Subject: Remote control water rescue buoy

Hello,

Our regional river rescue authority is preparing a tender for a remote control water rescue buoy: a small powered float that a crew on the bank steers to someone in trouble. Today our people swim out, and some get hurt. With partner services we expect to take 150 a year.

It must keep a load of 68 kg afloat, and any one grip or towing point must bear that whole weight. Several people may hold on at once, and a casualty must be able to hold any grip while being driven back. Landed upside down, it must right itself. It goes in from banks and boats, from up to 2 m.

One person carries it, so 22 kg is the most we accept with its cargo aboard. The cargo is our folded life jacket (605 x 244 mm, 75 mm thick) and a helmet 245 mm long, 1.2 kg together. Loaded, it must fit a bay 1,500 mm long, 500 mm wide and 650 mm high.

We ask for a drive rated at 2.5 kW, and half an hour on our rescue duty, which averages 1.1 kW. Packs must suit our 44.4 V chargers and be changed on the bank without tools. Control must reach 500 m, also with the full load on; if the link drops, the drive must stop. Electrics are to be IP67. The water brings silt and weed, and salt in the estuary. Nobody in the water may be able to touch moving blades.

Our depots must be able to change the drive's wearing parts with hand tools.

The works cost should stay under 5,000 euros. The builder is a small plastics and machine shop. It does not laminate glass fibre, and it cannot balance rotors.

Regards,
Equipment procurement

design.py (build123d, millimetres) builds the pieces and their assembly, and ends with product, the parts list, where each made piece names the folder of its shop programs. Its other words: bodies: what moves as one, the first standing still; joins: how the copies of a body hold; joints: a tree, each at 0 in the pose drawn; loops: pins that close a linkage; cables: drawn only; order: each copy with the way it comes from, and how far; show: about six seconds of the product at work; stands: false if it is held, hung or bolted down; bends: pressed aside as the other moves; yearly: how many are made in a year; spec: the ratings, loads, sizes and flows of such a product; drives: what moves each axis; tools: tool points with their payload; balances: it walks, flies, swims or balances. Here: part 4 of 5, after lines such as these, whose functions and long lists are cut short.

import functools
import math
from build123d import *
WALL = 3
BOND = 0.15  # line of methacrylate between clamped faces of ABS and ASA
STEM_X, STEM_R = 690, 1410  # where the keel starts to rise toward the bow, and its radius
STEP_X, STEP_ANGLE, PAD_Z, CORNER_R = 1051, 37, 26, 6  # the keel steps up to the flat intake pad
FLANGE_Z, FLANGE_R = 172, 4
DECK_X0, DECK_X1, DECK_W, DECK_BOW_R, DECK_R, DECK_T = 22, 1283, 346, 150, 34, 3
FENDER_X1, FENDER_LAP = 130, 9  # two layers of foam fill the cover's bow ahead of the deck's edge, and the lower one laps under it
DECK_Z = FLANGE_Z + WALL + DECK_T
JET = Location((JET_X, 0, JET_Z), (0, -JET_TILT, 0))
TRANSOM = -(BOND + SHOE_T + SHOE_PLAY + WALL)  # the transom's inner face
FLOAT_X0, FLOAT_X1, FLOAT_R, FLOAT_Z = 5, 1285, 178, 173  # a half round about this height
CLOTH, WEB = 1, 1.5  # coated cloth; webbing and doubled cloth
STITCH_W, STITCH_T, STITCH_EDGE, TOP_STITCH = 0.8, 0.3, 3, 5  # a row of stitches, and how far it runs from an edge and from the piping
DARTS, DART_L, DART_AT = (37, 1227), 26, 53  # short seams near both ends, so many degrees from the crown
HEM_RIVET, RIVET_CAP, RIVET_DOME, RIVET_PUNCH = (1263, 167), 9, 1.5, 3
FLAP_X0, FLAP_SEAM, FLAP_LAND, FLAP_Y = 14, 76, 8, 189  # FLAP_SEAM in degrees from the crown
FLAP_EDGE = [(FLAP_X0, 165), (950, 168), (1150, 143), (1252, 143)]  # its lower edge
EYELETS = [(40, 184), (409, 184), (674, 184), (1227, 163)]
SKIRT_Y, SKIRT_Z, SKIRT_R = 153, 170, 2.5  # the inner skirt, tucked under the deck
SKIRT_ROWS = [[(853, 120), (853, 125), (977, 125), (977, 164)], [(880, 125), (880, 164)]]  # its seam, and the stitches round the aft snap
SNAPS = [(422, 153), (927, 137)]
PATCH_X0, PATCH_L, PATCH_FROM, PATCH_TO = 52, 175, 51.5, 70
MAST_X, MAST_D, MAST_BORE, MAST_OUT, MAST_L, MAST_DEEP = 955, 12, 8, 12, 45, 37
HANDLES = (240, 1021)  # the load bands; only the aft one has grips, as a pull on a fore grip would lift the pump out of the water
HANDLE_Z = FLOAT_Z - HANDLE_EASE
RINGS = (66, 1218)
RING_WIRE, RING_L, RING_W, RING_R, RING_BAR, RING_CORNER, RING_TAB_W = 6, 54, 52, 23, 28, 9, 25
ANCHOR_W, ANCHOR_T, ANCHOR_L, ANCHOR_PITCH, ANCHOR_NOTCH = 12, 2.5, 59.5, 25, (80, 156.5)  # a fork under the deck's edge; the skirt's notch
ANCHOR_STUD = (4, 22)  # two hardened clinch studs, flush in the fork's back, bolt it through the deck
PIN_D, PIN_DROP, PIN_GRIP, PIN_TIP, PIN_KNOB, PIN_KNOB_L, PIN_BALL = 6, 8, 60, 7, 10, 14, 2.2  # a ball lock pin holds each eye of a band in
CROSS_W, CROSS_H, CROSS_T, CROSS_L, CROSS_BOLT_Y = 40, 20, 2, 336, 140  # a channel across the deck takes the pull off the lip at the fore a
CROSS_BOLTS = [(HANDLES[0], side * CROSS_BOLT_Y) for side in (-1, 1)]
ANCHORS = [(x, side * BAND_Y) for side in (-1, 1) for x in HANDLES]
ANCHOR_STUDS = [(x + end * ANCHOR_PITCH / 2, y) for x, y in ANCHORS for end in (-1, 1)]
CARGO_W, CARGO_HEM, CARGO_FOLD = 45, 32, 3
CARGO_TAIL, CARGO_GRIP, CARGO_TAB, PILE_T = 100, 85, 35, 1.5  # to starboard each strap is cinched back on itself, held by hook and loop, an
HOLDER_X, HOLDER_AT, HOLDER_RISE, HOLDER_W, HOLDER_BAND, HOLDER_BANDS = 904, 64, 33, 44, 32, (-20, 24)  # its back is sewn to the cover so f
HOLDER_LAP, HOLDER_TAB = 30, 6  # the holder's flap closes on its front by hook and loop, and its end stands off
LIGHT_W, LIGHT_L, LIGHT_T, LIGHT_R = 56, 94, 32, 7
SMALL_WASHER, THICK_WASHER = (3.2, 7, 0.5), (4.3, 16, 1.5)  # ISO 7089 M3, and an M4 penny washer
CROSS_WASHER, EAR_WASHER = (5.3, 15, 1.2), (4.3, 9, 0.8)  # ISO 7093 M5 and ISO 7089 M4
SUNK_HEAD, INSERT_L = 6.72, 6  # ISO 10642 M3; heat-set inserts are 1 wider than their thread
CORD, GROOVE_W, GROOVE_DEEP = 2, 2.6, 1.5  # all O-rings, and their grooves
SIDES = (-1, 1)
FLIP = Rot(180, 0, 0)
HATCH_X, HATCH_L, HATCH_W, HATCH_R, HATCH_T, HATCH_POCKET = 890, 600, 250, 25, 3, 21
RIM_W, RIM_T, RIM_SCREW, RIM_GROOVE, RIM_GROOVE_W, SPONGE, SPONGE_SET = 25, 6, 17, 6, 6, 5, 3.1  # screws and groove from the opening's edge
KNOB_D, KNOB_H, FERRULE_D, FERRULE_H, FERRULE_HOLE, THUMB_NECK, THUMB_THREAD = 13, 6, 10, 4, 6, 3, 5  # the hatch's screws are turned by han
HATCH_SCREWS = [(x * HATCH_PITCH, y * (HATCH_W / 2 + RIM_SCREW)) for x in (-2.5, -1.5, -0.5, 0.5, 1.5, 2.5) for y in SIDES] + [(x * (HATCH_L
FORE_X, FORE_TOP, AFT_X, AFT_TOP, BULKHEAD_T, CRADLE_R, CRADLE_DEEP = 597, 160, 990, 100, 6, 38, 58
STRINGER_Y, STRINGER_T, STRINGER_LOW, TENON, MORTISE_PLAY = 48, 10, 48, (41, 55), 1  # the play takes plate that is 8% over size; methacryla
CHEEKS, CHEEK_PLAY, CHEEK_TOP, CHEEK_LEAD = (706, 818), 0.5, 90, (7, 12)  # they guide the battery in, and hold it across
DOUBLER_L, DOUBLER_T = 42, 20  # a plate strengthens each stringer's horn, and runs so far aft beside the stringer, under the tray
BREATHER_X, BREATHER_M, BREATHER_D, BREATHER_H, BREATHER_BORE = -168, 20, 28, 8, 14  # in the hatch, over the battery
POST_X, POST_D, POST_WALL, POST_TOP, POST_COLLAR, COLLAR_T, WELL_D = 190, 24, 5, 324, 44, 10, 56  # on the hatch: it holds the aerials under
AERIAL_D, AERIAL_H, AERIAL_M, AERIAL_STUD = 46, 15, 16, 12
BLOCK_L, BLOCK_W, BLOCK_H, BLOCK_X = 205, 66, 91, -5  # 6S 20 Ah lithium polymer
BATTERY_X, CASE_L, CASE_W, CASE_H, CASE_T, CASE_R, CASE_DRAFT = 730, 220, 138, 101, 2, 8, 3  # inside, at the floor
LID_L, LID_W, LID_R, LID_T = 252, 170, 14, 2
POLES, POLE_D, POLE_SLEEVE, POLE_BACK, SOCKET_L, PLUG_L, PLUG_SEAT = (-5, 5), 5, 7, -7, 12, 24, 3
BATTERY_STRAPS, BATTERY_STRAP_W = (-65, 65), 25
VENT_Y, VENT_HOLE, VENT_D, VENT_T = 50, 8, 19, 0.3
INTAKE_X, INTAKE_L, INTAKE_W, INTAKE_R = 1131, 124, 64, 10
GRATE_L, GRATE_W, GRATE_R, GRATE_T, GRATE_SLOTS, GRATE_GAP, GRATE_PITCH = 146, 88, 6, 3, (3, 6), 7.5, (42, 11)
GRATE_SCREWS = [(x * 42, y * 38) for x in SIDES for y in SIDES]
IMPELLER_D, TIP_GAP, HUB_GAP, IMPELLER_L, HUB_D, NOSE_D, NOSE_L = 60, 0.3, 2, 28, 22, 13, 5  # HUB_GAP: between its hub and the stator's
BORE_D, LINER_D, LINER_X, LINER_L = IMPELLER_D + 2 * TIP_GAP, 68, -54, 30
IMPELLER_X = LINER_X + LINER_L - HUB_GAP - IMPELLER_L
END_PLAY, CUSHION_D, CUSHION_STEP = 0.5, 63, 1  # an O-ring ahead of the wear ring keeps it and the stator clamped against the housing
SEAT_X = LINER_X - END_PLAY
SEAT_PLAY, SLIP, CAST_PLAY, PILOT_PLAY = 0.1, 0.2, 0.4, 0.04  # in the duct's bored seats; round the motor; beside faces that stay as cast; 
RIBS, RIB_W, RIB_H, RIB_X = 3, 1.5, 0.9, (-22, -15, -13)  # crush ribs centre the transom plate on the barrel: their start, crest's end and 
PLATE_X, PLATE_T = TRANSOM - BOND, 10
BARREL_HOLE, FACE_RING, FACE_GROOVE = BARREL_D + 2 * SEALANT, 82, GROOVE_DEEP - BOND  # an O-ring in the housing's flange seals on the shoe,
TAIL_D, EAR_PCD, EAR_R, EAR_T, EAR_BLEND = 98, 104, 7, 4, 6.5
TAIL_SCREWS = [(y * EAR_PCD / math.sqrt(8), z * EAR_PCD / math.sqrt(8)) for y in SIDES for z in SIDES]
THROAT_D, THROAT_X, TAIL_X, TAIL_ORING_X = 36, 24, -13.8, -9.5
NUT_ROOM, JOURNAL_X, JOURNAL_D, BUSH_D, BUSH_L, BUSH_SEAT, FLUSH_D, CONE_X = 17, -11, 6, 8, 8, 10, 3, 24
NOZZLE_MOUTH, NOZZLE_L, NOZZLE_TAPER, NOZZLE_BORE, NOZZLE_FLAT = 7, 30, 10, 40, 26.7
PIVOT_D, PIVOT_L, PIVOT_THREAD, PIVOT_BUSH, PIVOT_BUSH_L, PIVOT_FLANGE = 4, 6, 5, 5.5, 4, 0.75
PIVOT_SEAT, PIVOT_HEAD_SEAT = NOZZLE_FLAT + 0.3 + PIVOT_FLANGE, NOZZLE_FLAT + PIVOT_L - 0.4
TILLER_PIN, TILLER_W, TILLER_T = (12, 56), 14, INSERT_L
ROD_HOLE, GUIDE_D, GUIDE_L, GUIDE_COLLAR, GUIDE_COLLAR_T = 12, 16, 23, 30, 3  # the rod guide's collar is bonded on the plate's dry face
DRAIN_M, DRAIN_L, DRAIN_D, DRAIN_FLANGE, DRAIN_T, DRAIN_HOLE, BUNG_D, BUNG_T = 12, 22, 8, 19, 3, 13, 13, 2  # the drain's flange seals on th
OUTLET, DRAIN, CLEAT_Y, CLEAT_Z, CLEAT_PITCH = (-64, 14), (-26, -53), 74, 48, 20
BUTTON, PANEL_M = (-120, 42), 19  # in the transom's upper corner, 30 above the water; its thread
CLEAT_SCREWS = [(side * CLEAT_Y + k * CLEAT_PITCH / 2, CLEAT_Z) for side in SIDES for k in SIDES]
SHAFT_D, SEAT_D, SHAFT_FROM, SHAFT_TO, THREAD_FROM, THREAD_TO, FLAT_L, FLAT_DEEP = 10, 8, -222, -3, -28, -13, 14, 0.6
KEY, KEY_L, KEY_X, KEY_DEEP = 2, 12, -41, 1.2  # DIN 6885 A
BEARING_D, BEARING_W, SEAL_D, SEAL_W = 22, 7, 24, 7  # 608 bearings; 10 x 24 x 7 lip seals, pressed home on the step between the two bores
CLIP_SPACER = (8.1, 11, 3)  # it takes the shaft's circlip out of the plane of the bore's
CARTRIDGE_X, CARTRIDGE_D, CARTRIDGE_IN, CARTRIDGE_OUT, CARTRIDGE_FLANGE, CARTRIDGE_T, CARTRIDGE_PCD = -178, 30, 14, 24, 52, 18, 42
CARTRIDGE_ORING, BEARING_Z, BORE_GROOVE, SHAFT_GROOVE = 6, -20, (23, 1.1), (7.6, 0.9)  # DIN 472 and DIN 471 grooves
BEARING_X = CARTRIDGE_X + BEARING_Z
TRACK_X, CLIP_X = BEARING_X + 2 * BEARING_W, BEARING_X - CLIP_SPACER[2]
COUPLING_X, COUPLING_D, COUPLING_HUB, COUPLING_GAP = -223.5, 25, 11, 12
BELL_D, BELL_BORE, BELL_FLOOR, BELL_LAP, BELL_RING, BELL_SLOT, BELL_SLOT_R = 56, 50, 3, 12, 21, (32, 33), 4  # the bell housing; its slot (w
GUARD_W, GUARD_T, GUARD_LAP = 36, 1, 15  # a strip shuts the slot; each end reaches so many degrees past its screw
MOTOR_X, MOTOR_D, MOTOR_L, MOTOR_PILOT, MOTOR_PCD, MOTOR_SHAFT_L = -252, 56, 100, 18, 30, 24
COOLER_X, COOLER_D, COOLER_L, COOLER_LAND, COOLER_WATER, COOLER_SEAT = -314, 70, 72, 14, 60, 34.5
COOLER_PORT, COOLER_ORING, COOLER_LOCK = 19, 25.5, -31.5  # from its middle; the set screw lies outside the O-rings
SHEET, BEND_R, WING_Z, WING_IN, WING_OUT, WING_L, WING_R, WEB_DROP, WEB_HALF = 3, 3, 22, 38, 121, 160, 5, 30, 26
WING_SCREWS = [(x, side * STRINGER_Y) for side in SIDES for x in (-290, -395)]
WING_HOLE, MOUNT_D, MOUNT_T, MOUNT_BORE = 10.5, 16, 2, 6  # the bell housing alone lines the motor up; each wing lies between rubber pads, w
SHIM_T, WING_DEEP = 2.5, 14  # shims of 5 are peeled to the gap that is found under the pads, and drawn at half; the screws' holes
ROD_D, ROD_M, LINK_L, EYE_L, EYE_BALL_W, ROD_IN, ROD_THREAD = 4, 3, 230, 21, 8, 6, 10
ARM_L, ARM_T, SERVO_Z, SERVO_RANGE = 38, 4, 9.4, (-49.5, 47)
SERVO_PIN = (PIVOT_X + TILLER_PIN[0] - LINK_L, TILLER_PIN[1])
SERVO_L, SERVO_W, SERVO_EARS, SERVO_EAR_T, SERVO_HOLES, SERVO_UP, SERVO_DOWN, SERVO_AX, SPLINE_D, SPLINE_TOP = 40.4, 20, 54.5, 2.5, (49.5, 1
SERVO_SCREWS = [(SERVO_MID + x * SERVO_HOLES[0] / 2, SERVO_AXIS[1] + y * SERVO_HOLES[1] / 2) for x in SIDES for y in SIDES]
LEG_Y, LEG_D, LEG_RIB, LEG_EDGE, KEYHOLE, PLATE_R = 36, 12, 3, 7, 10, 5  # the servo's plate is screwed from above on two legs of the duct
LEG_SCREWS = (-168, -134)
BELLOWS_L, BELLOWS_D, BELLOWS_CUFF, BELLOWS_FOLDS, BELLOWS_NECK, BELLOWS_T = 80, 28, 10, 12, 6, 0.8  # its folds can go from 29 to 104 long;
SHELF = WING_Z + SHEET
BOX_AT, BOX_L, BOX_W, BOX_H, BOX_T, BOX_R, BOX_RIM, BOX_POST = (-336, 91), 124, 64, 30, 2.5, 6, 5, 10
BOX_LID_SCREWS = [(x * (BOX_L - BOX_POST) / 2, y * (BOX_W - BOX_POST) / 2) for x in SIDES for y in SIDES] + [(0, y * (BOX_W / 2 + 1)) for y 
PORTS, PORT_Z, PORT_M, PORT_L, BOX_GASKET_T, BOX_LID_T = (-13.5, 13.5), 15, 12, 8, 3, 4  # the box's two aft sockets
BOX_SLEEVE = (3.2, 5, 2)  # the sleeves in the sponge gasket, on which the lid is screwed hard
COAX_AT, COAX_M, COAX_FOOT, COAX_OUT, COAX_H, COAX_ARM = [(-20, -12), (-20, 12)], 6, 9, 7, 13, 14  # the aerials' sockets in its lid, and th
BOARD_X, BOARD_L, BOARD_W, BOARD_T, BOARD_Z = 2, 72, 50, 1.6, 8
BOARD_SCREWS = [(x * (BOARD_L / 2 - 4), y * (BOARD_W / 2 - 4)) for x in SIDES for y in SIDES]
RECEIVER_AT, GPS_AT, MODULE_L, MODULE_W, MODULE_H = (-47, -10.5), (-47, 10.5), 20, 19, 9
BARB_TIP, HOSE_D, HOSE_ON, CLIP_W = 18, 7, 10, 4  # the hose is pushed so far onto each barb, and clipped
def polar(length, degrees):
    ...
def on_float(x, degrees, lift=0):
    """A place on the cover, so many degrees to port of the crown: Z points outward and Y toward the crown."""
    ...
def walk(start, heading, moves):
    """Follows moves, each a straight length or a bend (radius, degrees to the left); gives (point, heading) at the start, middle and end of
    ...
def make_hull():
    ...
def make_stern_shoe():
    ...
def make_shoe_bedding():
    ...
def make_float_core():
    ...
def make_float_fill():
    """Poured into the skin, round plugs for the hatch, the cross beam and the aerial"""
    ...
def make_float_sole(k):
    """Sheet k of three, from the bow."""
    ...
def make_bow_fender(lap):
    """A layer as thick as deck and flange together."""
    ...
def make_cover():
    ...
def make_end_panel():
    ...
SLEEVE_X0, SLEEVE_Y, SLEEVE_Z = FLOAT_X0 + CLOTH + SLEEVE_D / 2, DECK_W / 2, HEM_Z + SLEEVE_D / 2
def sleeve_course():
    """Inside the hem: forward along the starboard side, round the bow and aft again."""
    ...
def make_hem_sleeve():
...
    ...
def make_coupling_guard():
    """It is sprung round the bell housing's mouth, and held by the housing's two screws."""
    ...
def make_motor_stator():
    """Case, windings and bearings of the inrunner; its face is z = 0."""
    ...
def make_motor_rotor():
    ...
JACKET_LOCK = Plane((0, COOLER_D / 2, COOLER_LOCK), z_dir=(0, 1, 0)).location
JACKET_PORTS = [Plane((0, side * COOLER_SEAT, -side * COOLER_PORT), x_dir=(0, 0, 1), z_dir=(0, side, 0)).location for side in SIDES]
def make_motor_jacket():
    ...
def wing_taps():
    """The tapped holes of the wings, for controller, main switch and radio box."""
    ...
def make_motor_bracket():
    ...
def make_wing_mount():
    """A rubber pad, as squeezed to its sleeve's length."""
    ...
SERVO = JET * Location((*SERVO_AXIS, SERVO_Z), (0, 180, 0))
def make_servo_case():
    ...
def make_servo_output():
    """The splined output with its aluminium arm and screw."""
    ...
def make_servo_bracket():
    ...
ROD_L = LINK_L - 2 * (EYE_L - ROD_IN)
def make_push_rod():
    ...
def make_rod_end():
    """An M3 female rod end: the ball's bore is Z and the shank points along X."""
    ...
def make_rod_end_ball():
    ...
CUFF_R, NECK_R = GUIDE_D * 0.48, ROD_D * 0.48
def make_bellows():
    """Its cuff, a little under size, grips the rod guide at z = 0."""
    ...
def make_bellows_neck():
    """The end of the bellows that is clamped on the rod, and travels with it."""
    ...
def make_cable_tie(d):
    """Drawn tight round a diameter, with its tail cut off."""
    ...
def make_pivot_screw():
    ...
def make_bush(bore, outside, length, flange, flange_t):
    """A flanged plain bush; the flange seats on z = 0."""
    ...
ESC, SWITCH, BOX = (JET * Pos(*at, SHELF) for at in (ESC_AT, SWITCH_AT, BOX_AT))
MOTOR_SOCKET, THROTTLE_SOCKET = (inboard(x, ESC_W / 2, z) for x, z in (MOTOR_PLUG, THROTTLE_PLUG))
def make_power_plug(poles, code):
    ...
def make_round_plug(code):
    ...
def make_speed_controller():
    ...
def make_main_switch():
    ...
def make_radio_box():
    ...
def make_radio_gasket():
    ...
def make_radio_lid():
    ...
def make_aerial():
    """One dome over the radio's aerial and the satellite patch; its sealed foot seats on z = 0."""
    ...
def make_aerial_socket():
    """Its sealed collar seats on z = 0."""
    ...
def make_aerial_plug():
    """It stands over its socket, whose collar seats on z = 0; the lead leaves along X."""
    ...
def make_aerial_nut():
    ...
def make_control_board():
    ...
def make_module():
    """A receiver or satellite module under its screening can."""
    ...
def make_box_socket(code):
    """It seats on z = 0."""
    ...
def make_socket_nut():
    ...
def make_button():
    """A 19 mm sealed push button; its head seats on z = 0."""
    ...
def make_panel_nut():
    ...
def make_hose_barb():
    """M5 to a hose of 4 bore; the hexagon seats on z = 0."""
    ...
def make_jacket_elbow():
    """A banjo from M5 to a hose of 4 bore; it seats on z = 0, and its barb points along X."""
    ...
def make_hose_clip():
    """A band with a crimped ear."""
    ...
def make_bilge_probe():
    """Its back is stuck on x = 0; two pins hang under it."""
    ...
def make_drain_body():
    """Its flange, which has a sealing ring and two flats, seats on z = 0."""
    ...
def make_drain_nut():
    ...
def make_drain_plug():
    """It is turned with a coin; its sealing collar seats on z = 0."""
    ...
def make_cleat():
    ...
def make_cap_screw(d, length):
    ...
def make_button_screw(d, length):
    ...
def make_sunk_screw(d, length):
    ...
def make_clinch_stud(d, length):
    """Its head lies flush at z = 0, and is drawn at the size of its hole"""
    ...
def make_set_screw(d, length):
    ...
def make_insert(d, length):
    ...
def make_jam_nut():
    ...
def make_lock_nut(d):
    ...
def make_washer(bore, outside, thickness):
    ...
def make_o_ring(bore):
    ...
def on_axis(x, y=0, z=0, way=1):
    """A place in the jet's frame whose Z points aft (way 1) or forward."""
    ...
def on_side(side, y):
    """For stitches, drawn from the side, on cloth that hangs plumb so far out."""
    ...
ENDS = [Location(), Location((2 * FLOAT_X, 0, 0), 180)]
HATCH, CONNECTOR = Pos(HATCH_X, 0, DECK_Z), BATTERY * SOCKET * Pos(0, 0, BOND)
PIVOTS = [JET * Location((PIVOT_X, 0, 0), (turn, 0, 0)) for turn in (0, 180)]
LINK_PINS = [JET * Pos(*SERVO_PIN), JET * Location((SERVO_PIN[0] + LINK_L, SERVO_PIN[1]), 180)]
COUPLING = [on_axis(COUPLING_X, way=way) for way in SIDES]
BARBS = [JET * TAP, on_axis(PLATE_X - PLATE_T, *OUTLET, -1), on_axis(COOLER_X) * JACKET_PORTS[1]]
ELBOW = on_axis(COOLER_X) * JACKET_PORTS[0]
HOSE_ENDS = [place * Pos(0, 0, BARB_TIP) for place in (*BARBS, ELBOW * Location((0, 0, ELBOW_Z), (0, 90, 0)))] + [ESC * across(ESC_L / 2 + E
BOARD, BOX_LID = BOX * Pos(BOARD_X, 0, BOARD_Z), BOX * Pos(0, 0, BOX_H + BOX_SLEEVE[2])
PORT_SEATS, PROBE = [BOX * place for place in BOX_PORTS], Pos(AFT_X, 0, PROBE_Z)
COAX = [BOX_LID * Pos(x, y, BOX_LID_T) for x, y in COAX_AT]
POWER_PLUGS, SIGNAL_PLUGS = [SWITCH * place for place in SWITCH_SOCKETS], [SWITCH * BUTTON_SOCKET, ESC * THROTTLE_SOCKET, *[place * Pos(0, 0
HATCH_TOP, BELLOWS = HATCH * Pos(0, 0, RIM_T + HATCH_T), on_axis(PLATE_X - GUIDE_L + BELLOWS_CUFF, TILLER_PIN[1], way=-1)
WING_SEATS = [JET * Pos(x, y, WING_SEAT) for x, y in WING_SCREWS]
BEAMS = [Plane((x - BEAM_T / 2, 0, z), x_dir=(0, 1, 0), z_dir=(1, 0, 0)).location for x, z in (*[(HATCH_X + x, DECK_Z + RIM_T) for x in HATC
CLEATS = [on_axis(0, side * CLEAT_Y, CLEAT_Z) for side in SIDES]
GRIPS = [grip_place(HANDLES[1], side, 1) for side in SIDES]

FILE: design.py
PINS = [across(x + ANCHOR_L / 2, y, FLANGE_Z - PIN_DROP).location for x, y in ANCHORS]
GRATE = Pos(INTAKE_X, 0, PAD_Z)
LEGS = [JET * Pos(x, LEG_Y, SERVO_Z) for x in LEG_SCREWS]

if __name__ == "__main__":
    m3_insert, m4_insert, m3_short, m3_long, m4_short, m4_long = make_insert(3, INSERT_L), make_insert(4, INSERT_L), make_cap_screw(3, 6), make_cap_screw(3, 10), make_cap_screw(4, 10), make_cap_screw(4, 20)
    ferrule, thumb_screw = make_hatch_ferrule(), make_hatch_screw()
    assembly = Compound(children=[
        Location() * make_hull(),  # Hull-1

        on_axis(TRANSOM + WALL) * make_transom_gasket(),  # Transom gasket-1
        Location() * make_shoe_bedding(),  # Shoe bedding-1
        Location() * make_stern_shoe(),  # Stern shoe-1
        Pos(0, 0, DECK_Z - DECK_T) * make_deck(),  # Deck-1
        HATCH * make_hatch_rim(),  # Hatch rim-1
        HATCH * Pos(0, 0, RIM_T - (SPONGE_SET + SPONGE) / 2) * make_hatch_gasket(),  # Hatch gasket-1
        HATCH * Pos(0, 0, RIM_T) * make_hatch(),  # Hatch-1
        *[HATCH * Pos(x, y, RIM_T) * m4_insert for x, y in HATCH_SCREWS],  # Hatch insert
        *[HATCH_TOP * Pos(x, y) * ferrule for x, y in HATCH_SCREWS],  # Hatch ferrule
        *[HATCH_TOP * Pos(x, y, FERRULE_H) * thumb_screw for x, y in HATCH_SCREWS],  # Hatch screw
        *[place * make_deck_beam() for place in BEAMS],  # Deck beam
        HATCH_TOP * Pos(BREATHER_X, 0) * make_breather(),  # Breather-1
        HATCH_TOP * Pos(BREATHER_X, 0, -HATCH_T) * make_breather_nut(),  # Breather nut-1
        HATCH_TOP * Pos(POST_X, 0) * make_post_collar(),  # Post collar-1
        Pos(HATCH_X + POST_X, 0, POST_TOP) * make_aerial_post(),  # Aerial post-1
        Pos(HATCH_X + POST_X, 0, POST_TOP) * make_aerial(),  # Aerial-1
        Plane.YZ.offset(FORE_X).location * make_fore_bulkhead(),  # Fore bulkhead-1
        Plane.YZ.offset(AFT_X).location * make_aft_bulkhead(),  # Aft bulkhead-1
        *[Pos(0, side * (STRINGER_Y - (STRINGER_T + DOUBLER_T) / 2)) * make_horn_doubler() for side in SIDES],  # Horn doubler
        *[Pos(0, side * STRINGER_Y) * make_stringer() for side in SIDES],  # Stringer
        *[Location((STEM_X + FOOT_L / 2, side * STRINGER_Y, FOOT_Z), 90 - 90 * side) * make_stringer_foot() for side in SIDES],  # Stringer foot
        Pos(BATTERY_X, 0, STRINGER_LOW) * make_battery_tray(),  # Battery tray-1
        *[Plane((x - side * BULKHEAD_T / 2, 0, 0), x_dir=(0, side, 0), z_dir=(side, 0, 0)).location * make_battery_cheek() for side in SIDES for x in CHEEKS],  # Battery cheek
        BATTERY * make_battery_case(),  # Battery case-1
        BATTERY * Pos(0, 0, CASE_H) * make_battery_lid(),  # Battery lid-1
        BATTERY * Pos(0, VENT_Y, CASE_H + LID_T) * make_battery_vent(),  # Battery vent-1
        *[BATTERY * Pos(BLOCK_X, side * (BLOCK_W + 1) / 2) * make_cell_block() for side in SIDES],  # Cell block
        BATTERY * Pos(BLOCK_X, 0, BLOCK_H) * make_protection_board(),  # Protection board-1
        CONNECTOR * make_battery_socket(),  # Battery socket-1
        *[CONNECTOR * Pos(0, y) * make_socket_contact() for y in POLES],  # Socket contact
        CONNECTOR * Pos(0, 0, PLUG_SEAT) * make_battery_plug(),  # Battery plug-1
        *[CONNECTOR * Pos(0, y, PLUG_SEAT) * make_plug_contact() for y in POLES],  # Plug contact
        *[BATTERY * Pos(x, 0) * make_battery_strap() for x in BATTERY_STRAPS],  # Battery strap
        JET * make_intake_duct(),  # Intake duct-1
        JET * FOOT * make_foot_bedding(),  # Foot bedding-1
        on_axis(RIB_X[2]) * make_barrel_bedding(),  # Barrel bedding-1
        *[JET * FOOT * Pos(x, y) * FLIP * m3_insert for x, y in GRATE_SCREWS],  # Grate insert
        *[on_axis(CARTRIDGE_X, y, z, -1) * m3_insert for y, z in CARTRIDGE_SCREWS],  # Cartridge insert
        on_axis(PLATE_X) * make_transom_plate(),  # Transom plate-1
        on_axis(PLATE_X, TILLER_PIN[1]) * make_rod_guide(),  # Rod guide-1
        *[on_axis(PLATE_X, y, z) * m4_insert for y, z in TAIL_SCREWS + CLEAT_SCREWS],  # Transom insert
        *[place * m4_insert for place in LEGS],  # Leg insert
        *[place * make_insert(5, INSERT_L) for place in BARBS[:2]],  # Barb insert
        GRATE * make_grate(),  # Grate-1
        *[GRATE * Pos(x, y, -GRATE_T) * FLIP * make_sunk_screw(3, 12) for x, y in GRATE_SCREWS],  # Grate screw
        on_axis(LINER_X) * make_wear_ring(),  # Wear ring-1
        on_axis((SEAT_X + LINER_X + CUSHION_STEP) / 2) * make_o_ring(CUSHION_D),  # Cushion O-ring-1
        JET * make_stator(),  # Stator-1
        JET * make_stator_housing(),  # Stator housing-1
        on_axis(TAIL_ORING_X) * make_o_ring(LINER_D - 2 * GROOVE_DEEP),  # Housing O-ring-1
        on_axis((FACE_GROOVE - BOND) / 2) * make_o_ring(FACE_RING),  # Flange O-ring-1
        on_axis(JOURNAL_X, way=-1) * make_bush(JOURNAL_D, BUSH_D, BUSH_L, 12, 1),  # Journal bush-1
        *[on_axis(EAR_T, y, z) * make_cap_screw(4, 16) for y, z in TAIL_SCREWS],  # Housing screw
        *[place * Pos(0, 0, PIVOT_SEAT) * FLIP * make_bush(PIVOT_D, PIVOT_BUSH, PIVOT_BUSH_L, 9.5, PIVOT_FLANGE) for place in PIVOTS],  # Pivot bush
        PIVOTS[0] * make_nozzle(),  # Nozzle-1
        *[place * m3_insert for place in (*[pivot * Pos(0, 0, NOZZLE_FLAT) for pivot in PIVOTS], LINK_PINS[1] * Pos(0, 0, -EYE_BALL_W / 2))],  # Nozzle insert
        *[place * Pos(0, 0, NOZZLE_FLAT) * make_pivot_screw() for place in PIVOTS],  # Pivot screw
        on_axis(CARTRIDGE_X) * make_cartridge(),  # Cartridge-1
        on_axis(CARTRIDGE_X + CARTRIDGE_ORING) * make_o_ring(CARTRIDGE_D - 2 * GROOVE_DEEP),  # Cartridge O-ring-1
        *[on_axis(CARTRIDGE_X + CARTRIDGE_IN - k * SEAL_W) * make_lip_seal() for k in (2, 1)],  # Lip seal
        *[on_axis(BEARING_X + k * BEARING_W) * make_bearing_ring(True) for k in (0, 1)],  # Bearing outer ring
        *[on_axis(BEARING_X + k * BEARING_W) * make_bearing_ring(False) for k in (0, 1)],  # Bearing inner ring
        *[on_axis(x) * make_bore_circlip() for x in (BEARING_X - 1, BEARING_X + 2 * BEARING_W)],  # Bore circlip
        *[on_axis(CARTRIDGE_X - CARTRIDGE_T, y, z, -1) * make_cap_screw(3, 25) for y, z in CARTRIDGE_SCREWS],  # Cartridge screw
        on_axis(0) * make_shaft(),  # Shaft-1
        on_axis(TRACK_X) * make_seal_sleeve(),  # Seal sleeve-1
        on_axis(CLIP_X) * make_washer(*CLIP_SPACER),  # Circlip spacer-1
        on_axis(CLIP_X, way=-1) * make_shaft_circlip(),  # Shaft circlip-1
        on_axis(KEY_X, SEAT_D / 2 - KEY_DEEP) * make_key(),  # Key-1
        on_axis(IMPELLER_X) * make_impeller(),  # Impeller-1
        on_axis(IMPELLER_X + IMPELLER_L) * make_lock_nut(SEAT_D),  # Impeller nut-1
        *[place * make_coupling_hub() for place in COUPLING],  # Coupling hub
        COUPLING[1] * make_coupling_spider(),  # Coupling spider-1
        *[place * Pos(SEAT_D / 2 - FLAT_DEEP + 8, 0, (COUPLING_GAP + COUPLING_HUB) / 2) * Rot(0, 90, 0) * make_set_screw(4, 8) for place in COUPLING],  # Set screw
        on_axis(BELL_X) * make_bell_housing(),  # Bell housing-1
        on_axis(BELL_X + BELL_L - GUARD_W / 2) * make_coupling_guard(),  # Coupling guard-1
        *[on_axis(BELL_X) * place * Pos(0, 0, GUARD_T) * make_button_screw(4, 10) for place, d in BELL_HOLES[:2]],  # Bell screw
        on_axis(MOTOR_X) * make_motor_stator(),  # Motor stator-1
        on_axis(MOTOR_X) * make_motor_rotor(),  # Motor rotor-1
        on_axis(COOLER_X) * make_motor_jacket(),  # Motor jacket-1
        *[on_axis(COOLER_X + side * COOLER_ORING) * make_o_ring(MOTOR_D) for side in SIDES],  # Jacket O-ring
        JET * Pos(COOLER_X + COOLER_LOCK, 0, MOTOR_D / 2 + 6) * make_set_screw(4, 6),  # Jacket screw-1
        JET * make_motor_bracket(),  # Motor bracket-1
        *[on_axis(BELL_X + BELL_FLOOR, y, z) * make_cap_screw(4, 12) for y, z in MOTOR_SCREWS],  # Motor screw
        *[place * m4_insert for place in WING_SEATS],  # Stringer insert
        *[place * make_washer(THICK_WASHER[0], MOUNT_D, SHIM_T) for place in WING_SEATS],  # Wing shim
        *[JET * Pos(x, y, z) * make_wing_mount() for z in (WING_Z - MOUNT_T, SHELF) for x, y in WING_SCREWS],  # Wing mount
        *[place * Pos(0, 0, SHIM_T) * make_washer(THICK_WASHER[0], MOUNT_BORE, SHEET + 2 * MOUNT_T) for place in WING_SEATS],  # Wing sleeve
        *[JET * Pos(x, y, SHELF + MOUNT_T) * make_washer(*THICK_WASHER) for x, y in WING_SCREWS],  # Wing washer
        *[JET * Pos(x, y, SHELF + MOUNT_T + THICK_WASHER[2]) * make_button_screw(4, 20) for x, y in WING_SCREWS],  # Wing screw
        JET * make_servo_bracket(),  # Servo bracket-1
        *[place * Pos(0, 0, SHEET) * m4_short for place in LEGS],  # Leg screw
        SERVO * make_servo_case(),  # Servo case-1
        SERVO * make_servo_output(),  # Servo output-1
        *[JET * Pos(x, y, SERVO_Z - SERVO_EAR_T) * FLIP * make_washer(*SMALL_WASHER) for x, y in SERVO_SCREWS],  # Servo washer
        *[JET * Pos(x, y, SERVO_Z - SERVO_EAR_T - SMALL_WASHER[2]) * FLIP * m3_short for x, y in SERVO_SCREWS],  # Servo screw
        on_axis(SERVO_PIN[0] + EYE_L - ROD_IN, SERVO_PIN[1]) * make_push_rod(),  # Push rod-1
        *[pin * make_rod_end() for pin in LINK_PINS],  # Rod end
        *[pin * make_rod_end_ball() for pin in LINK_PINS],  # Rod end ball
        *[pin * across(EYE_L).location * make_jam_nut() for pin in LINK_PINS],  # Jam nut
        LINK_PINS[0] * Pos(0, 0, EYE_BALL_W / 2) * make_cap_screw(3, 12),  # Arm screw-1
        LINK_PINS[1] * Pos(0, 0, EYE_BALL_W / 2) * make_cap_screw(3, 20),  # Tiller screw-1
        LINK_PINS[1] * Pos(0, 0, -EYE_BALL_W / 2 - TILLER_T) * FLIP * make_lock_nut(3),  # Link nut-1
        BELLOWS * make_bellows(),  # Bellows-1
        BELLOWS * Pos(0, 0, BELLOWS_L - BELLOWS_NECK / 2) * make_bellows_neck(),  # Bellows neck-1
        BELLOWS * Pos(0, 0, BELLOWS_L - BELLOWS_NECK / 2) * make_hose_clip(),  # Bellows clip-1
        on_axis(PLATE_X - GUIDE_L + BELLOWS_CUFF / 2 - 1, TILLER_PIN[1]) * make_cable_tie(2 * (CUFF_R + BELLOWS_T) - 0.2),  # Bellows tie-1
        ESC * make_speed_controller(),  # Speed controller-1
        SWITCH * make_main_switch(),  # Main switch-1
        POWER_PLUGS[0] * make_power_plug(2, "controller"),  # Controller plug-1
        POWER_PLUGS[1] * make_power_plug(2, "battery"),  # Power plug-1
        ESC * MOTOR_SOCKET * make_power_plug(3, "motor"),  # Motor plug-1
        SIGNAL_PLUGS[0] * make_round_plug("button"),  # Button plug-1
        *[place * make_round_plug("throttle") for place in SIGNAL_PLUGS[1:3]],  # Signal plug
        SIGNAL_PLUGS[3] * make_round_plug("servo"),  # Servo plug-1
        SIGNAL_PLUGS[4] * make_round_plug("probe"),  # Probe plug-1
        PROBE * make_bilge_probe(),  # Bilge probe-1
        *[JET * Pos(x, y, SHELF + 2) * m3_short for x, y in wing_taps()],  # Shelf screw
        BOX * make_radio_box(),  # Radio box-1
        *[place * m3_insert for place in (*[BOARD * Pos(x, y) for x, y in BOARD_SCREWS], *[BOX * Pos(x, y, BOX_H) for x, y in BOX_LID_SCREWS])],  # Box insert
        BOARD * make_control_board(),  # Control board-1
        *[BOARD * Pos(x, y, BOARD_T) * m3_short for x, y in BOARD_SCREWS],  # Board screw
        BOX * Pos(*RECEIVER_AT, BOX_T) * make_module(),  # Receiver-1
        BOX * Pos(*GPS_AT, BOX_T) * make_module(),  # Satellite module-1
        PORT_SEATS[0] * make_box_socket("throttle"),  # Box socket-1
        PORT_SEATS[1] * make_box_socket("servo"),  # Servo socket-1
        PORT_SEATS[2] * make_box_socket("probe"),  # Probe socket-1
        *[place * Pos(0, 0, -BOX_T) * make_socket_nut() for place in PORT_SEATS],  # Socket nut
        BOX * Pos(0, 0, BOX_H) * make_radio_gasket(),  # Radio gasket-1
        *[BOX * Pos(x, y, BOX_H) * make_washer(*BOX_SLEEVE) for x, y in BOX_LID_SCREWS],  # Lid sleeve
        BOX_LID * make_radio_lid(),  # Radio lid-1
        *[place * make_aerial_socket() for place in COAX],  # Aerial socket
        *[place * make_aerial_plug() for place in COAX],  # Aerial plug
        *[place * Pos(0, 0, -BOX_LID_T) * make_aerial_nut() for place in COAX],  # Aerial nut
        *[BOX_LID * Pos(x, y, BOX_LID_T) * m3_long for x, y in BOX_LID_SCREWS],  # Lid screw
        on_axis(0, *BUTTON) * make_button(),  # Button-1
        on_axis(TRANSOM, *BUTTON) * make_panel_nut(),  # Button nut-1
        *[place * make_hose_barb() for place in BARBS[:2]],  # Hose barb
        BARBS[2] * make_hose_barb(),  # Jacket barb-1
        ELBOW * make_jacket_elbow(),  # Jacket elbow-1
        *[place * Pos(0, 0, -HOSE_ON / 2) * make_hose_clip() for place in HOSE_ENDS],  # Hose clip
        on_axis(0, *DRAIN) * make_drain_body(),  # Drain body-1
        on_axis(PLATE_X - PLATE_T, *DRAIN) * make_drain_nut(),  # Drain nut-1
        on_axis(DRAIN_T - BUNG_T, *DRAIN) * make_drain_plug(),  # Drain plug-1
        *[place * make_cleat() for place in CLEATS],  # Cleat
        *[on_axis(8, y, z) * m4_long for y, z in CLEAT_SCREWS],  # Cleat screw
        Location() * make_float_core(),  # Float core-1
        Location() * make_float_fill(),  # Float fill-1
        Pos(0, 0, DECK_Z) * make_float_sole(0),  # Bow sole-1
        Pos(0, 0, DECK_Z) * make_float_sole(1),  # Float sole-1
        Pos(0, 0, DECK_Z) * make_float_sole(2),  # Stern sole-1
        Pos(0, 0, FLANGE_Z) * make_bow_fender(0),  # Upper fender-1
        Pos(0, 0, FLANGE_Z - WALL - DECK_T) * make_bow_fender(FENDER_LAP),  # Lower fender-1
        Location() * make_cover(),  # Cover-1
        *[place * make_end_panel() for place in ENDS],  # End panel
        Pos(0, 0, SLEEVE_Z) * make_hem_sleeve(),  # Hem sleeve-1
        *[place * make_piping() for place in ENDS],  # Piping
        *[place * Pos(TOP_STITCH, 0) * make_end_stitching() for place in ENDS],  # End stitching
        *[on_float(x, side * DART_AT) * make_stitch_row(DART_L) for side in SIDES for x in DARTS],  # Dart stitching
        *[on_float((FLAP_X0 + FLAP_EDGE[-1][0]) / 2, -side * (FLAP_SEAM + 1), WEB) * make_stitch_row(FLAP_EDGE[-1][0] - FLAP_X0 - 2 * STITCH_EDGE) for side in SIDES],  # Flap stitching
        *[on_side(side, FLAP_Y + WEB) * make_hem_stitching() for side in SIDES],  # Hem stitching
        *[on_side(side, SKIRT_Y + CLOTH) * make_stitching(*SKIRT_ROWS) for side in SIDES],  # Skirt stitching
        *[Location((HEM_RIVET[0], side * FLOAT_R, HEM_RIVET[1]), (-90 * side, 0, 0)) * make_hem_rivet() for side in SIDES],  # Hem rivet
        Location() * make_flap(-1),  # Port flap-1
        Location() * make_flap(1),  # Starboard flap-1
        Location() * make_skirt(-1),  # Port skirt-1
        Location() * make_skirt(1),  # Starboard skirt-1
        Location() * make_rope(-1),  # Port rope-1
        Location() * make_rope(1),  # Starboard rope-1
        *[Location((x, side * (FLAP_Y + WEB), z), (-90 * side, 0, 0)) * make_eyelet() for side in SIDES for x, z in EYELETS],  # Eyelet
        *[Location((x, side * (SKIRT_Y + CLOTH), z), (-90 * side, 0, 0)) * make_snap_cap() for side in SIDES for x, z in SNAPS],  # Snap cap
        *[stud_place(x, z, side) * make_snap_stud() for side in SIDES for x, z in SNAPS],  # Snap stud
        Pos(PATCH_X0, 0, FLOAT_Z) * make_name_patch(),  # Name patch-1
        Pos(MAST_X, 0, FLOAT_Z + FLOAT_R + MAST_OUT) * make_mast_socket(),  # Mast socket-1
        *[Pos(x, 0, FLOAT_Z) * make_load_band() for x in HANDLES],  # Load band
        Location() * make_spine_band(),  # Spine band-1
        Location((HANDLES[0], 0, DECK_Z), 90) * make_cross_beam(),  # Cross beam-1
        *[Pos(x, y, FLANGE_Z) * FLIP * make_washer(*CROSS_WASHER) for x, y in CROSS_BOLTS],  # Cross washer
        *[Pos(x, y, FLANGE_Z - CROSS_WASHER[2]) * FLIP * make_button_screw(5, 20) for x, y in CROSS_BOLTS],  # Cross bolt
        *[Pos(x, y, DECK_Z + CROSS_T) * make_lock_nut(5) for x, y in CROSS_BOLTS],  # Cross nut
        *[Pos(x, y, FLANGE_Z) * make_band_anchor() for x, y in ANCHORS],  # Band anchor
        *[Pos(x, y, FLANGE_Z - ANCHOR_T) * make_clinch_stud(*ANCHOR_STUD) for x, y in ANCHOR_STUDS],  # Anchor stud
        *[Pos(x, y, DECK_Z + RIM_T) * make_washer(*EAR_WASHER) for x, y in ANCHOR_STUDS if x > HATCH_X],  # Ear washer
        *[Pos(x, y, DECK_Z + (CROSS_T if x < HATCH_X else RIM_T + EAR_WASHER[2])) * make_lock_nut(4) for x, y in ANCHOR_STUDS],  # Anchor nut
        *[place * make_band_pin() for place in PINS],  # Band pin
        Pos(HANDLES[1], 0, HANDLE_Z) * make_handle_strap(0, -1),  # Aft lower strap-1
        Pos(HANDLES[1], 0, HANDLE_Z) * make_handle_strap(1, 1),  # Aft upper strap-1
        *[place * make_grip() for place in GRIPS],  # Grip
        *[place * make_grip_core() for place in GRIPS],  # Grip core

        *[lap_stitch_place(HANDLES[1], side, 1, way) * make_lap_stitching() for way in SIDES for side in SIDES],  # Lap stitching
        *[on_float(x, 0, WEB + RING_WIRE / 2) * Rot(0, 0, turn) * make_tow_ring() for x, turn in zip(RINGS, (0, 180))],  # Tow ring
        *[on_float(x, 0) * Rot(0, 0, turn) * make_ring_tab() for x, turn in zip(RINGS, (0, 180))],  # Ring tab
        *[loop_place(k, side) * make_strap_loop() for k in (0, 1) for side in SIDES],  # Strap loop
        *[loop_seat(k, side) * make_loop_tab() for k in (0, 1) for side in SIDES],  # Loop tab
        cargo_place(0) * make_cargo_strap(0),  # Jacket strap-1
        cargo_place(1) * make_cargo_strap(1),  # Helmet strap-1
        *[pile_place(k) * make_pile(CARGO_W - 7, CARGO_GRIP) for k in (0, 1)],  # Strap fastener
        *[cargo_stitch_place(k) * make_stitch_row(CARGO_W - STITCH_EDGE) for k in (0, 1)],  # Strap stitching
        HOLDER * make_holder_wrap(),  # Holder wrap-1
        *[HOLDER * Pos(0, y) * make_holder_band() for y in HOLDER_BANDS],  # Holder band
        HOLDER * Pos(0, 2, LIGHT_T / 2 + 2 * WEB) * make_holder_tape(),  # Holder tape-1
        HOLDER * Pos(0, WRAP_END - HOLDER_LAP / 2, WRAP_FRONT + WEB / 2) * make_pile(HOLDER_W - 6, HOLDER_LAP),  # Flap fastener-1
        HOLDER * make_strobe_light(),  # Strobe light-1
        Location() * make_life_jacket(),  # Life jacket-1
        Location() * make_jacket_side_tape(),  # Jacket side tape-1
        Location() * make_jacket_fore_tape(),  # Jacket fore tape-1
        Location() * make_jacket_aft_tape(),  # Jacket aft tape-1
        Location() * make_jacket_tab(),  # Jacket tab-1
        Location() * make_jacket_toggle(),  # Jacket toggle-1
        Location() * make_jacket_collar(),  # Jacket collar-1
        Location() * make_jacket_belt(),  # Jacket belt-1
        HELMET * make_helmet_shell(),  # Helmet shell-1
        HELMET * make_helmet_liner(),  # Helmet liner-1
        HELMET * make_helmet_band(),  # Helmet band-1
        HELMET * make_helmet_badge(),  # Helmet badge-1
        *[place * make_helmet_rivet() for place in rivet_places()],  # Helmet rivet
    ])


# ---------------------------------------------------------------- Product
ORANGE, YELLOW, GREY, SILVER, BLACK = "#f4621a plastic", "#fbe96a plastic", "#5d5d5d plastic", "#b9c2c9 plastic", "black plastic"
X, Y, Z = Vector(1, 0, 0), Vector(0, 1, 0), Vector(0, 0, 1)
AFT, JET_UP, SOCKET_WAY = Plane(JET).x_dir, Plane(JET).z_dir, Plane(SOCKET).z_dir
JACKET, HELMET_UNIT = "foam life jacket 100 N, folded, with belt and reflective tape", "water rescue helmet EN 1385, with liner and reflective tape"
MOTOR = "brushless inrunner motor 56 x 100, 12S 44 V, 380 rpm/V, 2.5 kW rated, 4.4 kW peak, with winding thermistor"
SERVO_UNIT = "waterproof servo standard 65 g, 7.4 V, 3.2 N m, metal gears, with aluminium arm"
ROD_END, COUPLING_UNIT = "stainless rod end M3 with collared ball, bore 3", "jaw coupling 25 x 34, bores 8, 5 N m"
SOCKET_UNIT, PLUG_UNIT = "sealed two-pole panel socket 60 V 120 A, keyed", "sealed two-pole anti-spark plug 60 V 120 A, keyed, latching"
COAX_UNIT, BREATHER_UNIT = "sealed coaxial panel socket M6 with nut and pigtail", "screw-in vent M20 with nut, IP68 membrane and relief valve that opens at 0.05 bar"
DRAIN_UNIT, THUMB_UNIT = "through-hull drain M12 with sealing ring, nut and flush bung M8, nylon", "captive panel screw M4, stainless, with knurled plastic knob 13 and press-in ferrule"
BUTTON_UNIT, YARN = "latching push button 19 mm, IP68, stainless, 48 V 2 A", "bonded polyester sewing thread Tex 135"
ROUND_KINDS = [("four poles, code A", BLACK), ("three poles, code B", "blue plastic"), ("two poles, code C", "white plastic"), ("two poles, code D", "red plastic")]


def names(piece, count, first=1):
    return [f"{piece}-{k}" for k in range(first, first + count)]


def made(folder, material, finish, **more):
    return {"folder": folder, "material": material, "finish": finish, **more}


def bought(name, material, finish, grams, **more):
    return {"bought": name, "material": material, "finish": finish, "grams": grams, **more}


def standard(name, finish="stainless steel", material="stainless steel 316"):
    return {"bought": name, "material": material, "finish": finish}


def thread(male, d, pitch, start, end):
    return {"male": male, "d": d, "pitch": pitch, "from": list(start), "to": list(end)}


def tapped(d, pitch, place, depth):
    return thread(False, d, pitch, place.position, (place * Pos(0, 0, -depth)).position)


def joined(how, one, *others):
    return [[other, one, how] for other in others]


def put(copies, way=None, travel=0):
    return {"put": copies, "from": list(way), "travel": travel} if travel else {"put": copies}


def moved(copies, *path):
    return {"put": copies, "path": [list(move) for move in path]}


def group(name, steps, *path):
    """A group that is built aside, and then put in along a path, if one is given."""
    return [{"group": name, "steps": steps}, *([moved([f"@{name}"], *path)] if path else [])]


def laid(copies, how="tied"):
    return [{"put": [copy], "in_place": how} for copy in copies]


def cable(d, finish, frame, *points):
    """A cable on the hull through points (place, direction) of a frame."""
    return {"d": d, "finish": finish, "through": [["hull", list((frame * Pos(at)).position), list(((frame * Pos(way)).position - frame.position).normalized())] for at, way in points]}


def mouth(place, length, x=0, y=0, way=1):
    """Where a lead leaves (way 1) or enters a plug of that length, in the jet's frame."""
    plane = Plane(JET.inverse() * place * Pos(x, y, length))
    return plane.origin, plane.z_dir * way


def hose(start, end, *points):
    """A hose from one barb to another, through points of the jet's frame; it is pushed onto both."""
    a, b = (Plane(JET.inverse() * HOSE_ENDS[k]) for k in (start, end))
    return cable(HOSE_D, "clear", JET, *[(a.origin - a.z_dir * on, a.z_dir) for on in (HOSE_ON, 2)], *points, *[(b.origin - b.z_dir * on, -b.z_dir) for on in (2, HOSE_ON)])


def drawstring():
    cleat = on_axis(3.5, CLEAT_Y + CLEAT_PITCH / 2 + 5, CLEAT_Z).position
    tail = [(cleat, Y + Z * 0.5), (Vector(cleat.X, -BUTTON[0], SLEEVE_Z), Y), (Vector(cleat.X, SLEEVE_Y - 24, SLEEVE_Z), Y)]
    legs = walk(*sleeve_course())
    sleeved = [(Vector(at.X, at.Y, SLEEVE_Z), polar(1, heading)) for at, heading in (legs[0][0], *legs[1], *legs[3], legs[4][2])]
    return tail + sleeved + [(Vector(at.X, -at.Y, at.Z), Vector(-way.X, way.Y, -way.Z)) for at, way in reversed(tail)]


def aerial_lead(k):
    """From the aerial down its post, round a bight that lets the hatch lift, and forward to its plug."""
    x, y, plug = HATCH_X + POST_X, 2 * SIDES[k], COAX[k] * Pos(COAX_ARM, 0, COAX_H)
    bight = [((x + 45, 20 + 4 * k, 154 - 4 * k), X + Y * 0.6), ((x + 70, 70 + 4 * k, 152 - 4 * k), Y), ((x + 20, 108 + 6 * k, 152 - 4 * k), -X), ((x - 80, 92 + 14 * k, 152), -X)]
    return cable(3, "black rubber", Location(), ((x, y, POST_TOP - AERIAL_STUD), -Z), ((x, y, DECK_Z), -Z), *bight, (plug.position, -AFT))


BOARD_EDGE = Vector(BOX_AT[0] + BOARD_X + BOARD_L / 2, BOX_AT[1], SHELF + BOARD_Z + BOARD_T + 3)
MODULE_CORES = [(-1.8, "black rubber"), (-0.6, "red rubber"), (0.6, "white rubber"), (1.8, "yellow rubber")]
INSERT_3, INSERT_4 = standard("INSERT M3x6", "brass", "brass"), standard("INSERT M4x6", "brass", "brass")

product = {
    "name": "Radio-controlled water rescue robot",
    "yearly": 150,
    "pieces": {
        "Hull": made("hull", "ASA", ORANGE),
        "Transom gasket": made("transom_gasket", "rubber EPDM", "black rubber"),
        "Stern shoe": made("stern_shoe", "ASA", "#45484b plastic"),
        "Deck": made("deck", "ASA", ORANGE),
        "Hatch rim": made("hatch_rim", "aluminium 5052-H32", "aluminium"),
        "Hatch": made("hatch", "ASA", ORANGE),
        "Fore bulkhead": made("fore_bulkhead", "ABS", BLACK),
        "Aft bulkhead": made("aft_bulkhead", "ABS", BLACK),
        "Stringer": made("stringer", "ABS", BLACK),
        "Stringer foot": made("stringer_foot", "ABS", BLACK),
        "Horn doubler": made("horn_doubler", "ABS", BLACK),
        "Deck beam": made("deck_beam", "ABS", BLACK),
        "Aerial post": made("aerial_post", "ABS", BLACK, threads=[tapped(AERIAL_M, 1.5, Location(), AERIAL_STUD + 3)]),
        "Post collar": made("post_collar", "ABS", BLACK),
        "Battery tray": made("battery_tray", "ABS", BLACK),
        "Battery cheek": made("battery_cheek", "ABS", BLACK),
        "Battery case": made("battery_case", "PC V0", "dark grey plastic"),
        "Battery lid": made("battery_lid", "PC V0", "dark grey plastic"),
        "Intake duct": made("intake_duct", "PA12", "black paint"),
        "Transom plate": made("transom_plate", "ABS", BLACK),
        "Rod guide": made("rod_guide", "ABS", BLACK),
        "Grate": made("grate", "stainless steel 316", "stainless steel"),
        "Wear ring": made("wear_ring", "acetal (POM)", "white plastic"),
        "Stator": made("stator", "aluminium A356", "#5d5d5d paint"),
        "Stator housing": made("stator_housing", "acetal (POM)", GREY),
        "Nozzle": made("nozzle", "PA12", GREY),
        "Cartridge": made("cartridge", "aluminium 6061-T6", "aluminium", threads=[tapped(4, 0.7, place, 9.5) for place in CARTRIDGE_TAPS]),
        "Shaft": made("shaft", "stainless steel 316", "stainless steel", threads=[thread(True, SEAT_D, 1.25, (0, 0, THREAD_FROM), (0, 0, THREAD_TO))]),
        "Impeller": made("impeller", "stainless steel 316", "stainless steel"),
        "Bell housing": made("bell_housing", "aluminium 6061-T6", "aluminium"),
        "Coupling guard": made("coupling_guard", "PC", "clear", flexible=True),
        "Motor jacket": made("motor_jacket", "aluminium 6061-T6", "aluminium", threads=[tapped(5, 0.8, place, 4.5) for place in JACKET_PORTS] + [tapped(4, 0.7, JACKET_LOCK, (COOLER_D - MOTOR_D - SLIP) / 2)]),
        "Motor bracket": made("motor_bracket", "aluminium 5052-H32", "aluminium", threads=[tapped(3, 0.5, Pos(x, y, SHELF), SHEET) for x, y in wing_taps()]),
        "Servo bracket": made("servo_bracket", "aluminium 5052-H32", "aluminium", threads=[tapped(3, 0.5, Pos(x, y, SERVO_Z + SHEET), SHEET) for x, y in SERVO_SCREWS]),
        "Push rod": made("push_rod", "stainless steel 316", "stainless steel", threads=[thread(True, ROD_M, 0.5, (0, 0, z), (0, 0, z + ROD_THREAD)) for z in (0, ROD_L - ROD_THREAD)]),
        "Radio box": made("radio_box", "PA12", "#5d5d5d paint"),
        "Radio gasket": made("radio_gasket", "foam", "black rubber"),
        "Radio lid": made("radio_lid", "PC", "clear"),
        "Control board": made("control_board", "FR4", "green"),
        "Float core": made("float_core", "foam", "white plastic"),
        "Float sole": made("float_sole", "foam", "white plastic"),
        "Bow sole": made("bow_sole", "foam", "white plastic"),
        "Stern sole": made("stern_sole", "foam", "white plastic"),
        "Upper fender": made("upper_fender", "foam", ORANGE),
        "Lower fender": made("lower_fender", "foam", ORANGE),
        "Cross beam": made("cross_beam", "aluminium 6061-T6", "aluminium"),
        "Band anchor": made("band_anchor", "stainless steel 316", "stainless steel"),
        "Cover": made("cover", "fabric", ORANGE),
        "End panel": made("end_panel", "fabric", ORANGE),
        "Port flap": made("port_flap", "fabric", ORANGE),
        "Starboard flap": made("starboard_flap", "fabric", ORANGE),
        "Port skirt": made("port_skirt", "fabric", ORANGE),
        "Starboard skirt": made("starboard_skirt", "fabric", ORANGE),
        "Name patch": made("name_patch", "fabric", YELLOW),
        "Mast socket": made("mast_socket", "ABS", BLACK),
        "Load band": made("load_band", "fabric", YELLOW),
        "Spine band": made("spine_band", "fabric", YELLOW),
        "Aft lower strap": made("aft_lower_strap", "fabric", YELLOW),
        "Aft upper strap": made("aft_upper_strap", "fabric", YELLOW),
        "Grip core": made("grip_core", "fabric", "black rubber"),
        "Grip": made("grip", "rubber EPDM", "black rubber"),
        "Tow ring": made("tow_ring", "stainless steel 316", "chrome"),
        "Ring tab": made("ring_tab", "fabric", YELLOW),
        "Strap loop": made("strap_loop", "stainless steel 316", "chrome"),
        "Loop tab": made("loop_tab", "fabric", "#6b5f48 plastic"),
        "Jacket strap": made("jacket_strap", "fabric", YELLOW),
        "Helmet strap": made("helmet_strap", "fabric", YELLOW),
        "Holder wrap": made("holder_wrap", "fabric", YELLOW),
        "Holder band": made("holder_band", "fabric", YELLOW),
        "Motor stator": bought(MOTOR, "aluminium", "black paint", 680, threads=[tapped(4, 0.7, Pos(x, y), 9) for x, y in MOTOR_SCREWS]),
        "Motor rotor": bought(MOTOR, "steel", "bright steel", 340),
        "Coupling hub": bought(COUPLING_UNIT, "aluminium", "aluminium", 15, threads=[tapped(4, 0.7, Plane((COUPLING_D / 2, 0, (COUPLING_GAP + COUPLING_HUB) / 2), z_dir=X).location, (COUPLING_D - SEAT_D) / 2)]),
        "Coupling spider": bought(COUPLING_UNIT, "TPU", "red plastic", 3),
        "Servo case": bought(SERVO_UNIT, "aluminium", BLACK, 64),
        "Servo output": bought(SERVO_UNIT, "aluminium", "aluminium", 6, threads=[tapped(3, 0.5, Pos(0, -ARM_L, SERVO_Z + EYE_BALL_W / 2 + ARM_T), ARM_T)]),
        "Speed controller": bought("brushless speed controller 12S 44 V 150 A, water-cooled, potted, with 3 A auxiliary outlet; it cuts back when it or the motor is hot", "aluminium", "black paint", 330),
        "Main switch": bought("solid-state main switch 60 V 150 A with soft start, potted", "aluminium", "black paint", 60),
        "Receiver": bought("radio receiver 2.4 GHz 5 V 0.3 W with fail-safe, telemetry and antenna socket", "FR4", "green", 4),
        "Satellite module": bought("GNSS module 5 V 0.2 W with antenna socket", "FR4", "blue plastic", 8),
        "Cell block": bought("lithium polymer pack 6S 22.2 V 20 Ah 15 C", "lithium polymer", "blue plastic", 2430),
        "Protection board": bought("12S battery protection and balancing board 150 A, one port for charge and load, with thermistor and 120 A fuse", "FR4", "green", 110),
        "Battery socket": bought(SOCKET_UNIT, "PA6", BLACK, 8),
        "Socket contact": bought(SOCKET_UNIT, "brass", "brass", 4.4),
        "Battery plug": bought(PLUG_UNIT, "PA6", "red plastic", 11),
        "Plug contact": bought(PLUG_UNIT, "brass", "brass", 4),
        "Power plug": bought("sealed two-pole plug 60 V 120 A, keyed, code A, latching", "PA6", "red plastic", 11),
        "Controller plug": bought("sealed two-pole plug 60 V 120 A, keyed, code B, latching", "PA6", "blue plastic", 11),
        "Motor plug": bought("sealed three-pole plug 60 V 120 A with two signal pins, keyed, latching", "PA6", "yellow plastic", 17),
        **{name: bought(f"sealed round plug, {kind}, 60 V 4 A, keyed, latching", "PA6", finish, 4) for name, (kind, finish) in zip(("Signal plug", "Servo plug", "Probe plug", "Button plug"), ROUND_KINDS)},
        "Bilge probe": bought("water probe with two stainless pins, potted, self-adhesive", "ABS", "white plastic", 3),
        "Battery strap": bought("hook and loop cinch strap 25 x 600", "fabric", BLACK, 16, flexible=True),
        "Button": bought(BUTTON_UNIT, "stainless steel", "stainless steel", 20, threads=[thread(True, PANEL_M, 1, (0, 0, 0), (0, 0, -16))]),
        "Button nut": bought(BUTTON_UNIT, "brass", "nickel", 4, threads=[tapped(PANEL_M, 1, Location(), 3)]),
        **{name: bought(f"sealed round panel socket M12, {kind}, 60 V 4 A, keyed", "PA6", finish, 4, threads=[thread(True, PORT_M, 1.5, (0, 0, 0), (0, 0, -7))]) for name, (kind, finish) in zip(("Box socket", "Servo socket", "Probe socket"), ROUND_KINDS)},
        "Socket nut": bought("panel nut M12 x 1.5, nylon", "PA6", BLACK, 1, threads=[tapped(PORT_M, 1.5, Location(), 3)]),
        "Hose barb": bought("hose barb fitting M5, hose 4 mm, straight, brass, with sealing ring", "brass", "brass", 3, threads=[thread(True, 5, 0.8, (0, 0, 0), (0, 0, -4.5))]),
        "Jacket barb": bought("hose barb fitting M5, hose 4 mm, straight, anodised aluminium, with sealing ring", "aluminium", "aluminium", 1, threads=[thread(True, 5, 0.8, (0, 0, 0), (0, 0, -4.5))]),
        "Jacket elbow": bought("banjo hose barb fitting M5, hose 4 mm, anodised aluminium, with sealing rings", "aluminium", "aluminium", 2.5, threads=[thread(True, 5, 0.8, (0, 0, 0), (0, 0, -4.5))]),
        "Breather": bought(BREATHER_UNIT, "PA6", BLACK, 7, threads=[thread(True, BREATHER_M, 1.5, (0, 0, 0), (0, 0, -HATCH_T - 6))]),
        "Breather nut": bought(BREATHER_UNIT, "PA6", BLACK, 1, threads=[tapped(BREATHER_M, 1.5, Location(), 4)]),
        "Drain body": bought(DRAIN_UNIT, "PA6", BLACK, 2, threads=[thread(True, DRAIN_M, 1.5, (0, 0, 0), (0, 0, -DRAIN_L)), tapped(DRAIN_D, 1.25, Pos(0, 0, DRAIN_T - BUNG_T), DRAIN_D + 3)]),
        "Drain nut": bought(DRAIN_UNIT, "PA6", BLACK, 0.8, threads=[tapped(DRAIN_M, 1.5, Location(), 5)]),
        "Drain plug": bought(DRAIN_UNIT, "PA6", BLACK, 0.7, threads=[thread(True, DRAIN_D, 1.25, (0, 0, 0), (0, 0, -DRAIN_D))]),
        "Cleat": bought("horn cleat 56 mm, nylon", "PA6", BLACK, 5),
        **{name: bought("push rod bellows 16 x 4 x 80, stroke 75, EPDM", "rubber EPDM", "black rubber", grams, flexible=True) for name, grams in (("Bellows", 6), ("Bellows neck", 0.2))},
        "Bellows tie": bought("cable tie 2.5 x 100, nylon, 80 N", "PA6", BLACK, 0.3, flexible=True),
        **{name: bought("ear clamp 7, stainless", "stainless steel 316", "stainless steel", 0.5, flexible=True) for name in ("Hose clip", "Bellows clip")},
        **{name: bought("polyurethane marine adhesive sealant, from the cartridge", "polyurethane rubber", "black rubber", grams) for name, grams in (("Shoe bedding", 14), ("Foot bedding", 7), ("Barrel bedding", 4))},
        "Hatch gasket": bought("closed-cell EPDM sponge strip 5 x 5, soft, cut to length and joined", "foam", "black rubber", 7, flexible=True),
        "Battery vent": bought("vent membrane 19 mm on a self-adhesive polyester ring, IP68", "PET", "white plastic", 0.1),
        "Aerial": bought("sealed stud-mount antenna M16, 2.4 GHz and GNSS, 46 x 15, with two coaxial leads", "ASA", BLACK, 45, threads=[thread(True, AERIAL_M, 1.5, (0, 0, 0), (0, 0, -AERIAL_STUD))]),
        "Aerial socket": bought(COAX_UNIT, "brass", "nickel", 4, threads=[thread(True, COAX_M, 0.75, (0, 0, 0), (0, 0, -COAX_FOOT)), thread(True, COAX_M, 0.75, (0, 0, 2), (0, 0, COAX_OUT))]),
        "Aerial plug": bought("sealed angled coaxial plug with coupling nut M6", "brass", "nickel", 4, threads=[tapped(COAX_M, 0.75, Pos(0, 0, COAX_OUT), COAX_OUT - 2.5)]),
        "Aerial nut": bought(COAX_UNIT, "brass", "nickel", 0.5, threads=[tapped(COAX_M, 0.75, Location(), 2)]),
        "Rod end": bought(ROD_END, "stainless steel", "stainless steel", 4.5, threads=[tapped(3, 0.5, across(EYE_L).location, 10)]),
        "Rod end ball": bought(ROD_END, "stainless steel", "chrome", 1.5),
        "Pivot screw": bought("shoulder screw 4 x 6, M3, stainless, with locking patch", "stainless steel 316", "stainless steel", 1.7, threads=[thread(True, 3, 0.5, (0, 0, 0), (0, 0, -PIVOT_THREAD))]),
        "Pivot bush": bought("flanged plain bush 4 x 5.5 x 4, flange 9.5, plastic", "filled PA6", "dark grey plastic", 0.15),
        "Journal bush": bought("flanged plain bush 6 x 8 x 8, flange 12, for running under water", "PEEK", "dark grey plastic", 0.35),
        "Lip seal": bought("rotary shaft seal 10 x 24 x 7, FKM, stainless spring", "rubber FKM", "black rubber", 5.2),
        "Seal sleeve": bought("alumina 99.5% shaft sleeve 8 x 10 x 20, 1500 HV, ground and polished", "ceramic", "white plastic", 2.2),
        "Circlip spacer": bought("spacer ring 8.1 x 11 x 3, stainless", "stainless steel 316", "stainless steel", 1),
        "Bearing outer ring": standard("BEARING 608", material="stainless steel 440C"),
        "Bearing inner ring": standard("BEARING 608", material="stainless steel 440C"),
        "Bore circlip": bought("bore circlip DIN 472 22 x 1, groove 23 x 1.1", "stainless spring steel", "stainless steel", 1, flexible=True),
        "Shaft circlip": bought("shaft circlip DIN 471 8 x 0.8, groove 7.6 x 0.9", "stainless spring steel", "stainless steel", 0.24, flexible=True),
        "Key": bought("parallel key DIN6885 A 2 x 2 x 12, stainless", "stainless steel 316", "stainless steel", 0.35),
        "Housing O-ring": standard("ORING 65x2", "black rubber", "rubber NBR"),
        "Flange O-ring": standard("ORING 82x2", "black rubber", "rubber NBR"),
        "Cushion O-ring": standard("ORING 63x2", "black rubber", "rubber NBR"),
        "Cartridge O-ring": standard("ORING 27x2", "black rubber", "rubber NBR"),
        "Jacket O-ring": standard("ORING 56x2", "black rubber", "rubber NBR"),
        "Impeller nut": standard("ISO7040 M8"),  # drawn to 2 N m; the key drives
        "Link nut": standard("ISO10511 M3"),
        "Jam nut": standard("ISO4032 M3"),
        # Screws that have no lock nut are bought with a nylon locking patch
        "Set screw": standard("ISO4026 M4x8"),
        "Jacket screw": standard("ISO4026 M4x6"),
        "Grate screw": standard("ISO10642 M3x12"),
        "Cross bolt": standard("ISO7380 M5x20"),
        "Cross nut": standard("ISO7040 M5"),
        "Cross washer": bought("large washer 5.3 x 15 x 1.2, stainless", "stainless steel 316", "stainless steel", 1.5),
        "Bell screw": standard("ISO7380 M4x10"),
        "Anchor stud": standard("STUD M4x22", material="stainless steel"),
        "Ear washer": standard("ISO7089 M4"),
        "Anchor nut": standard("ISO10511 M4"),
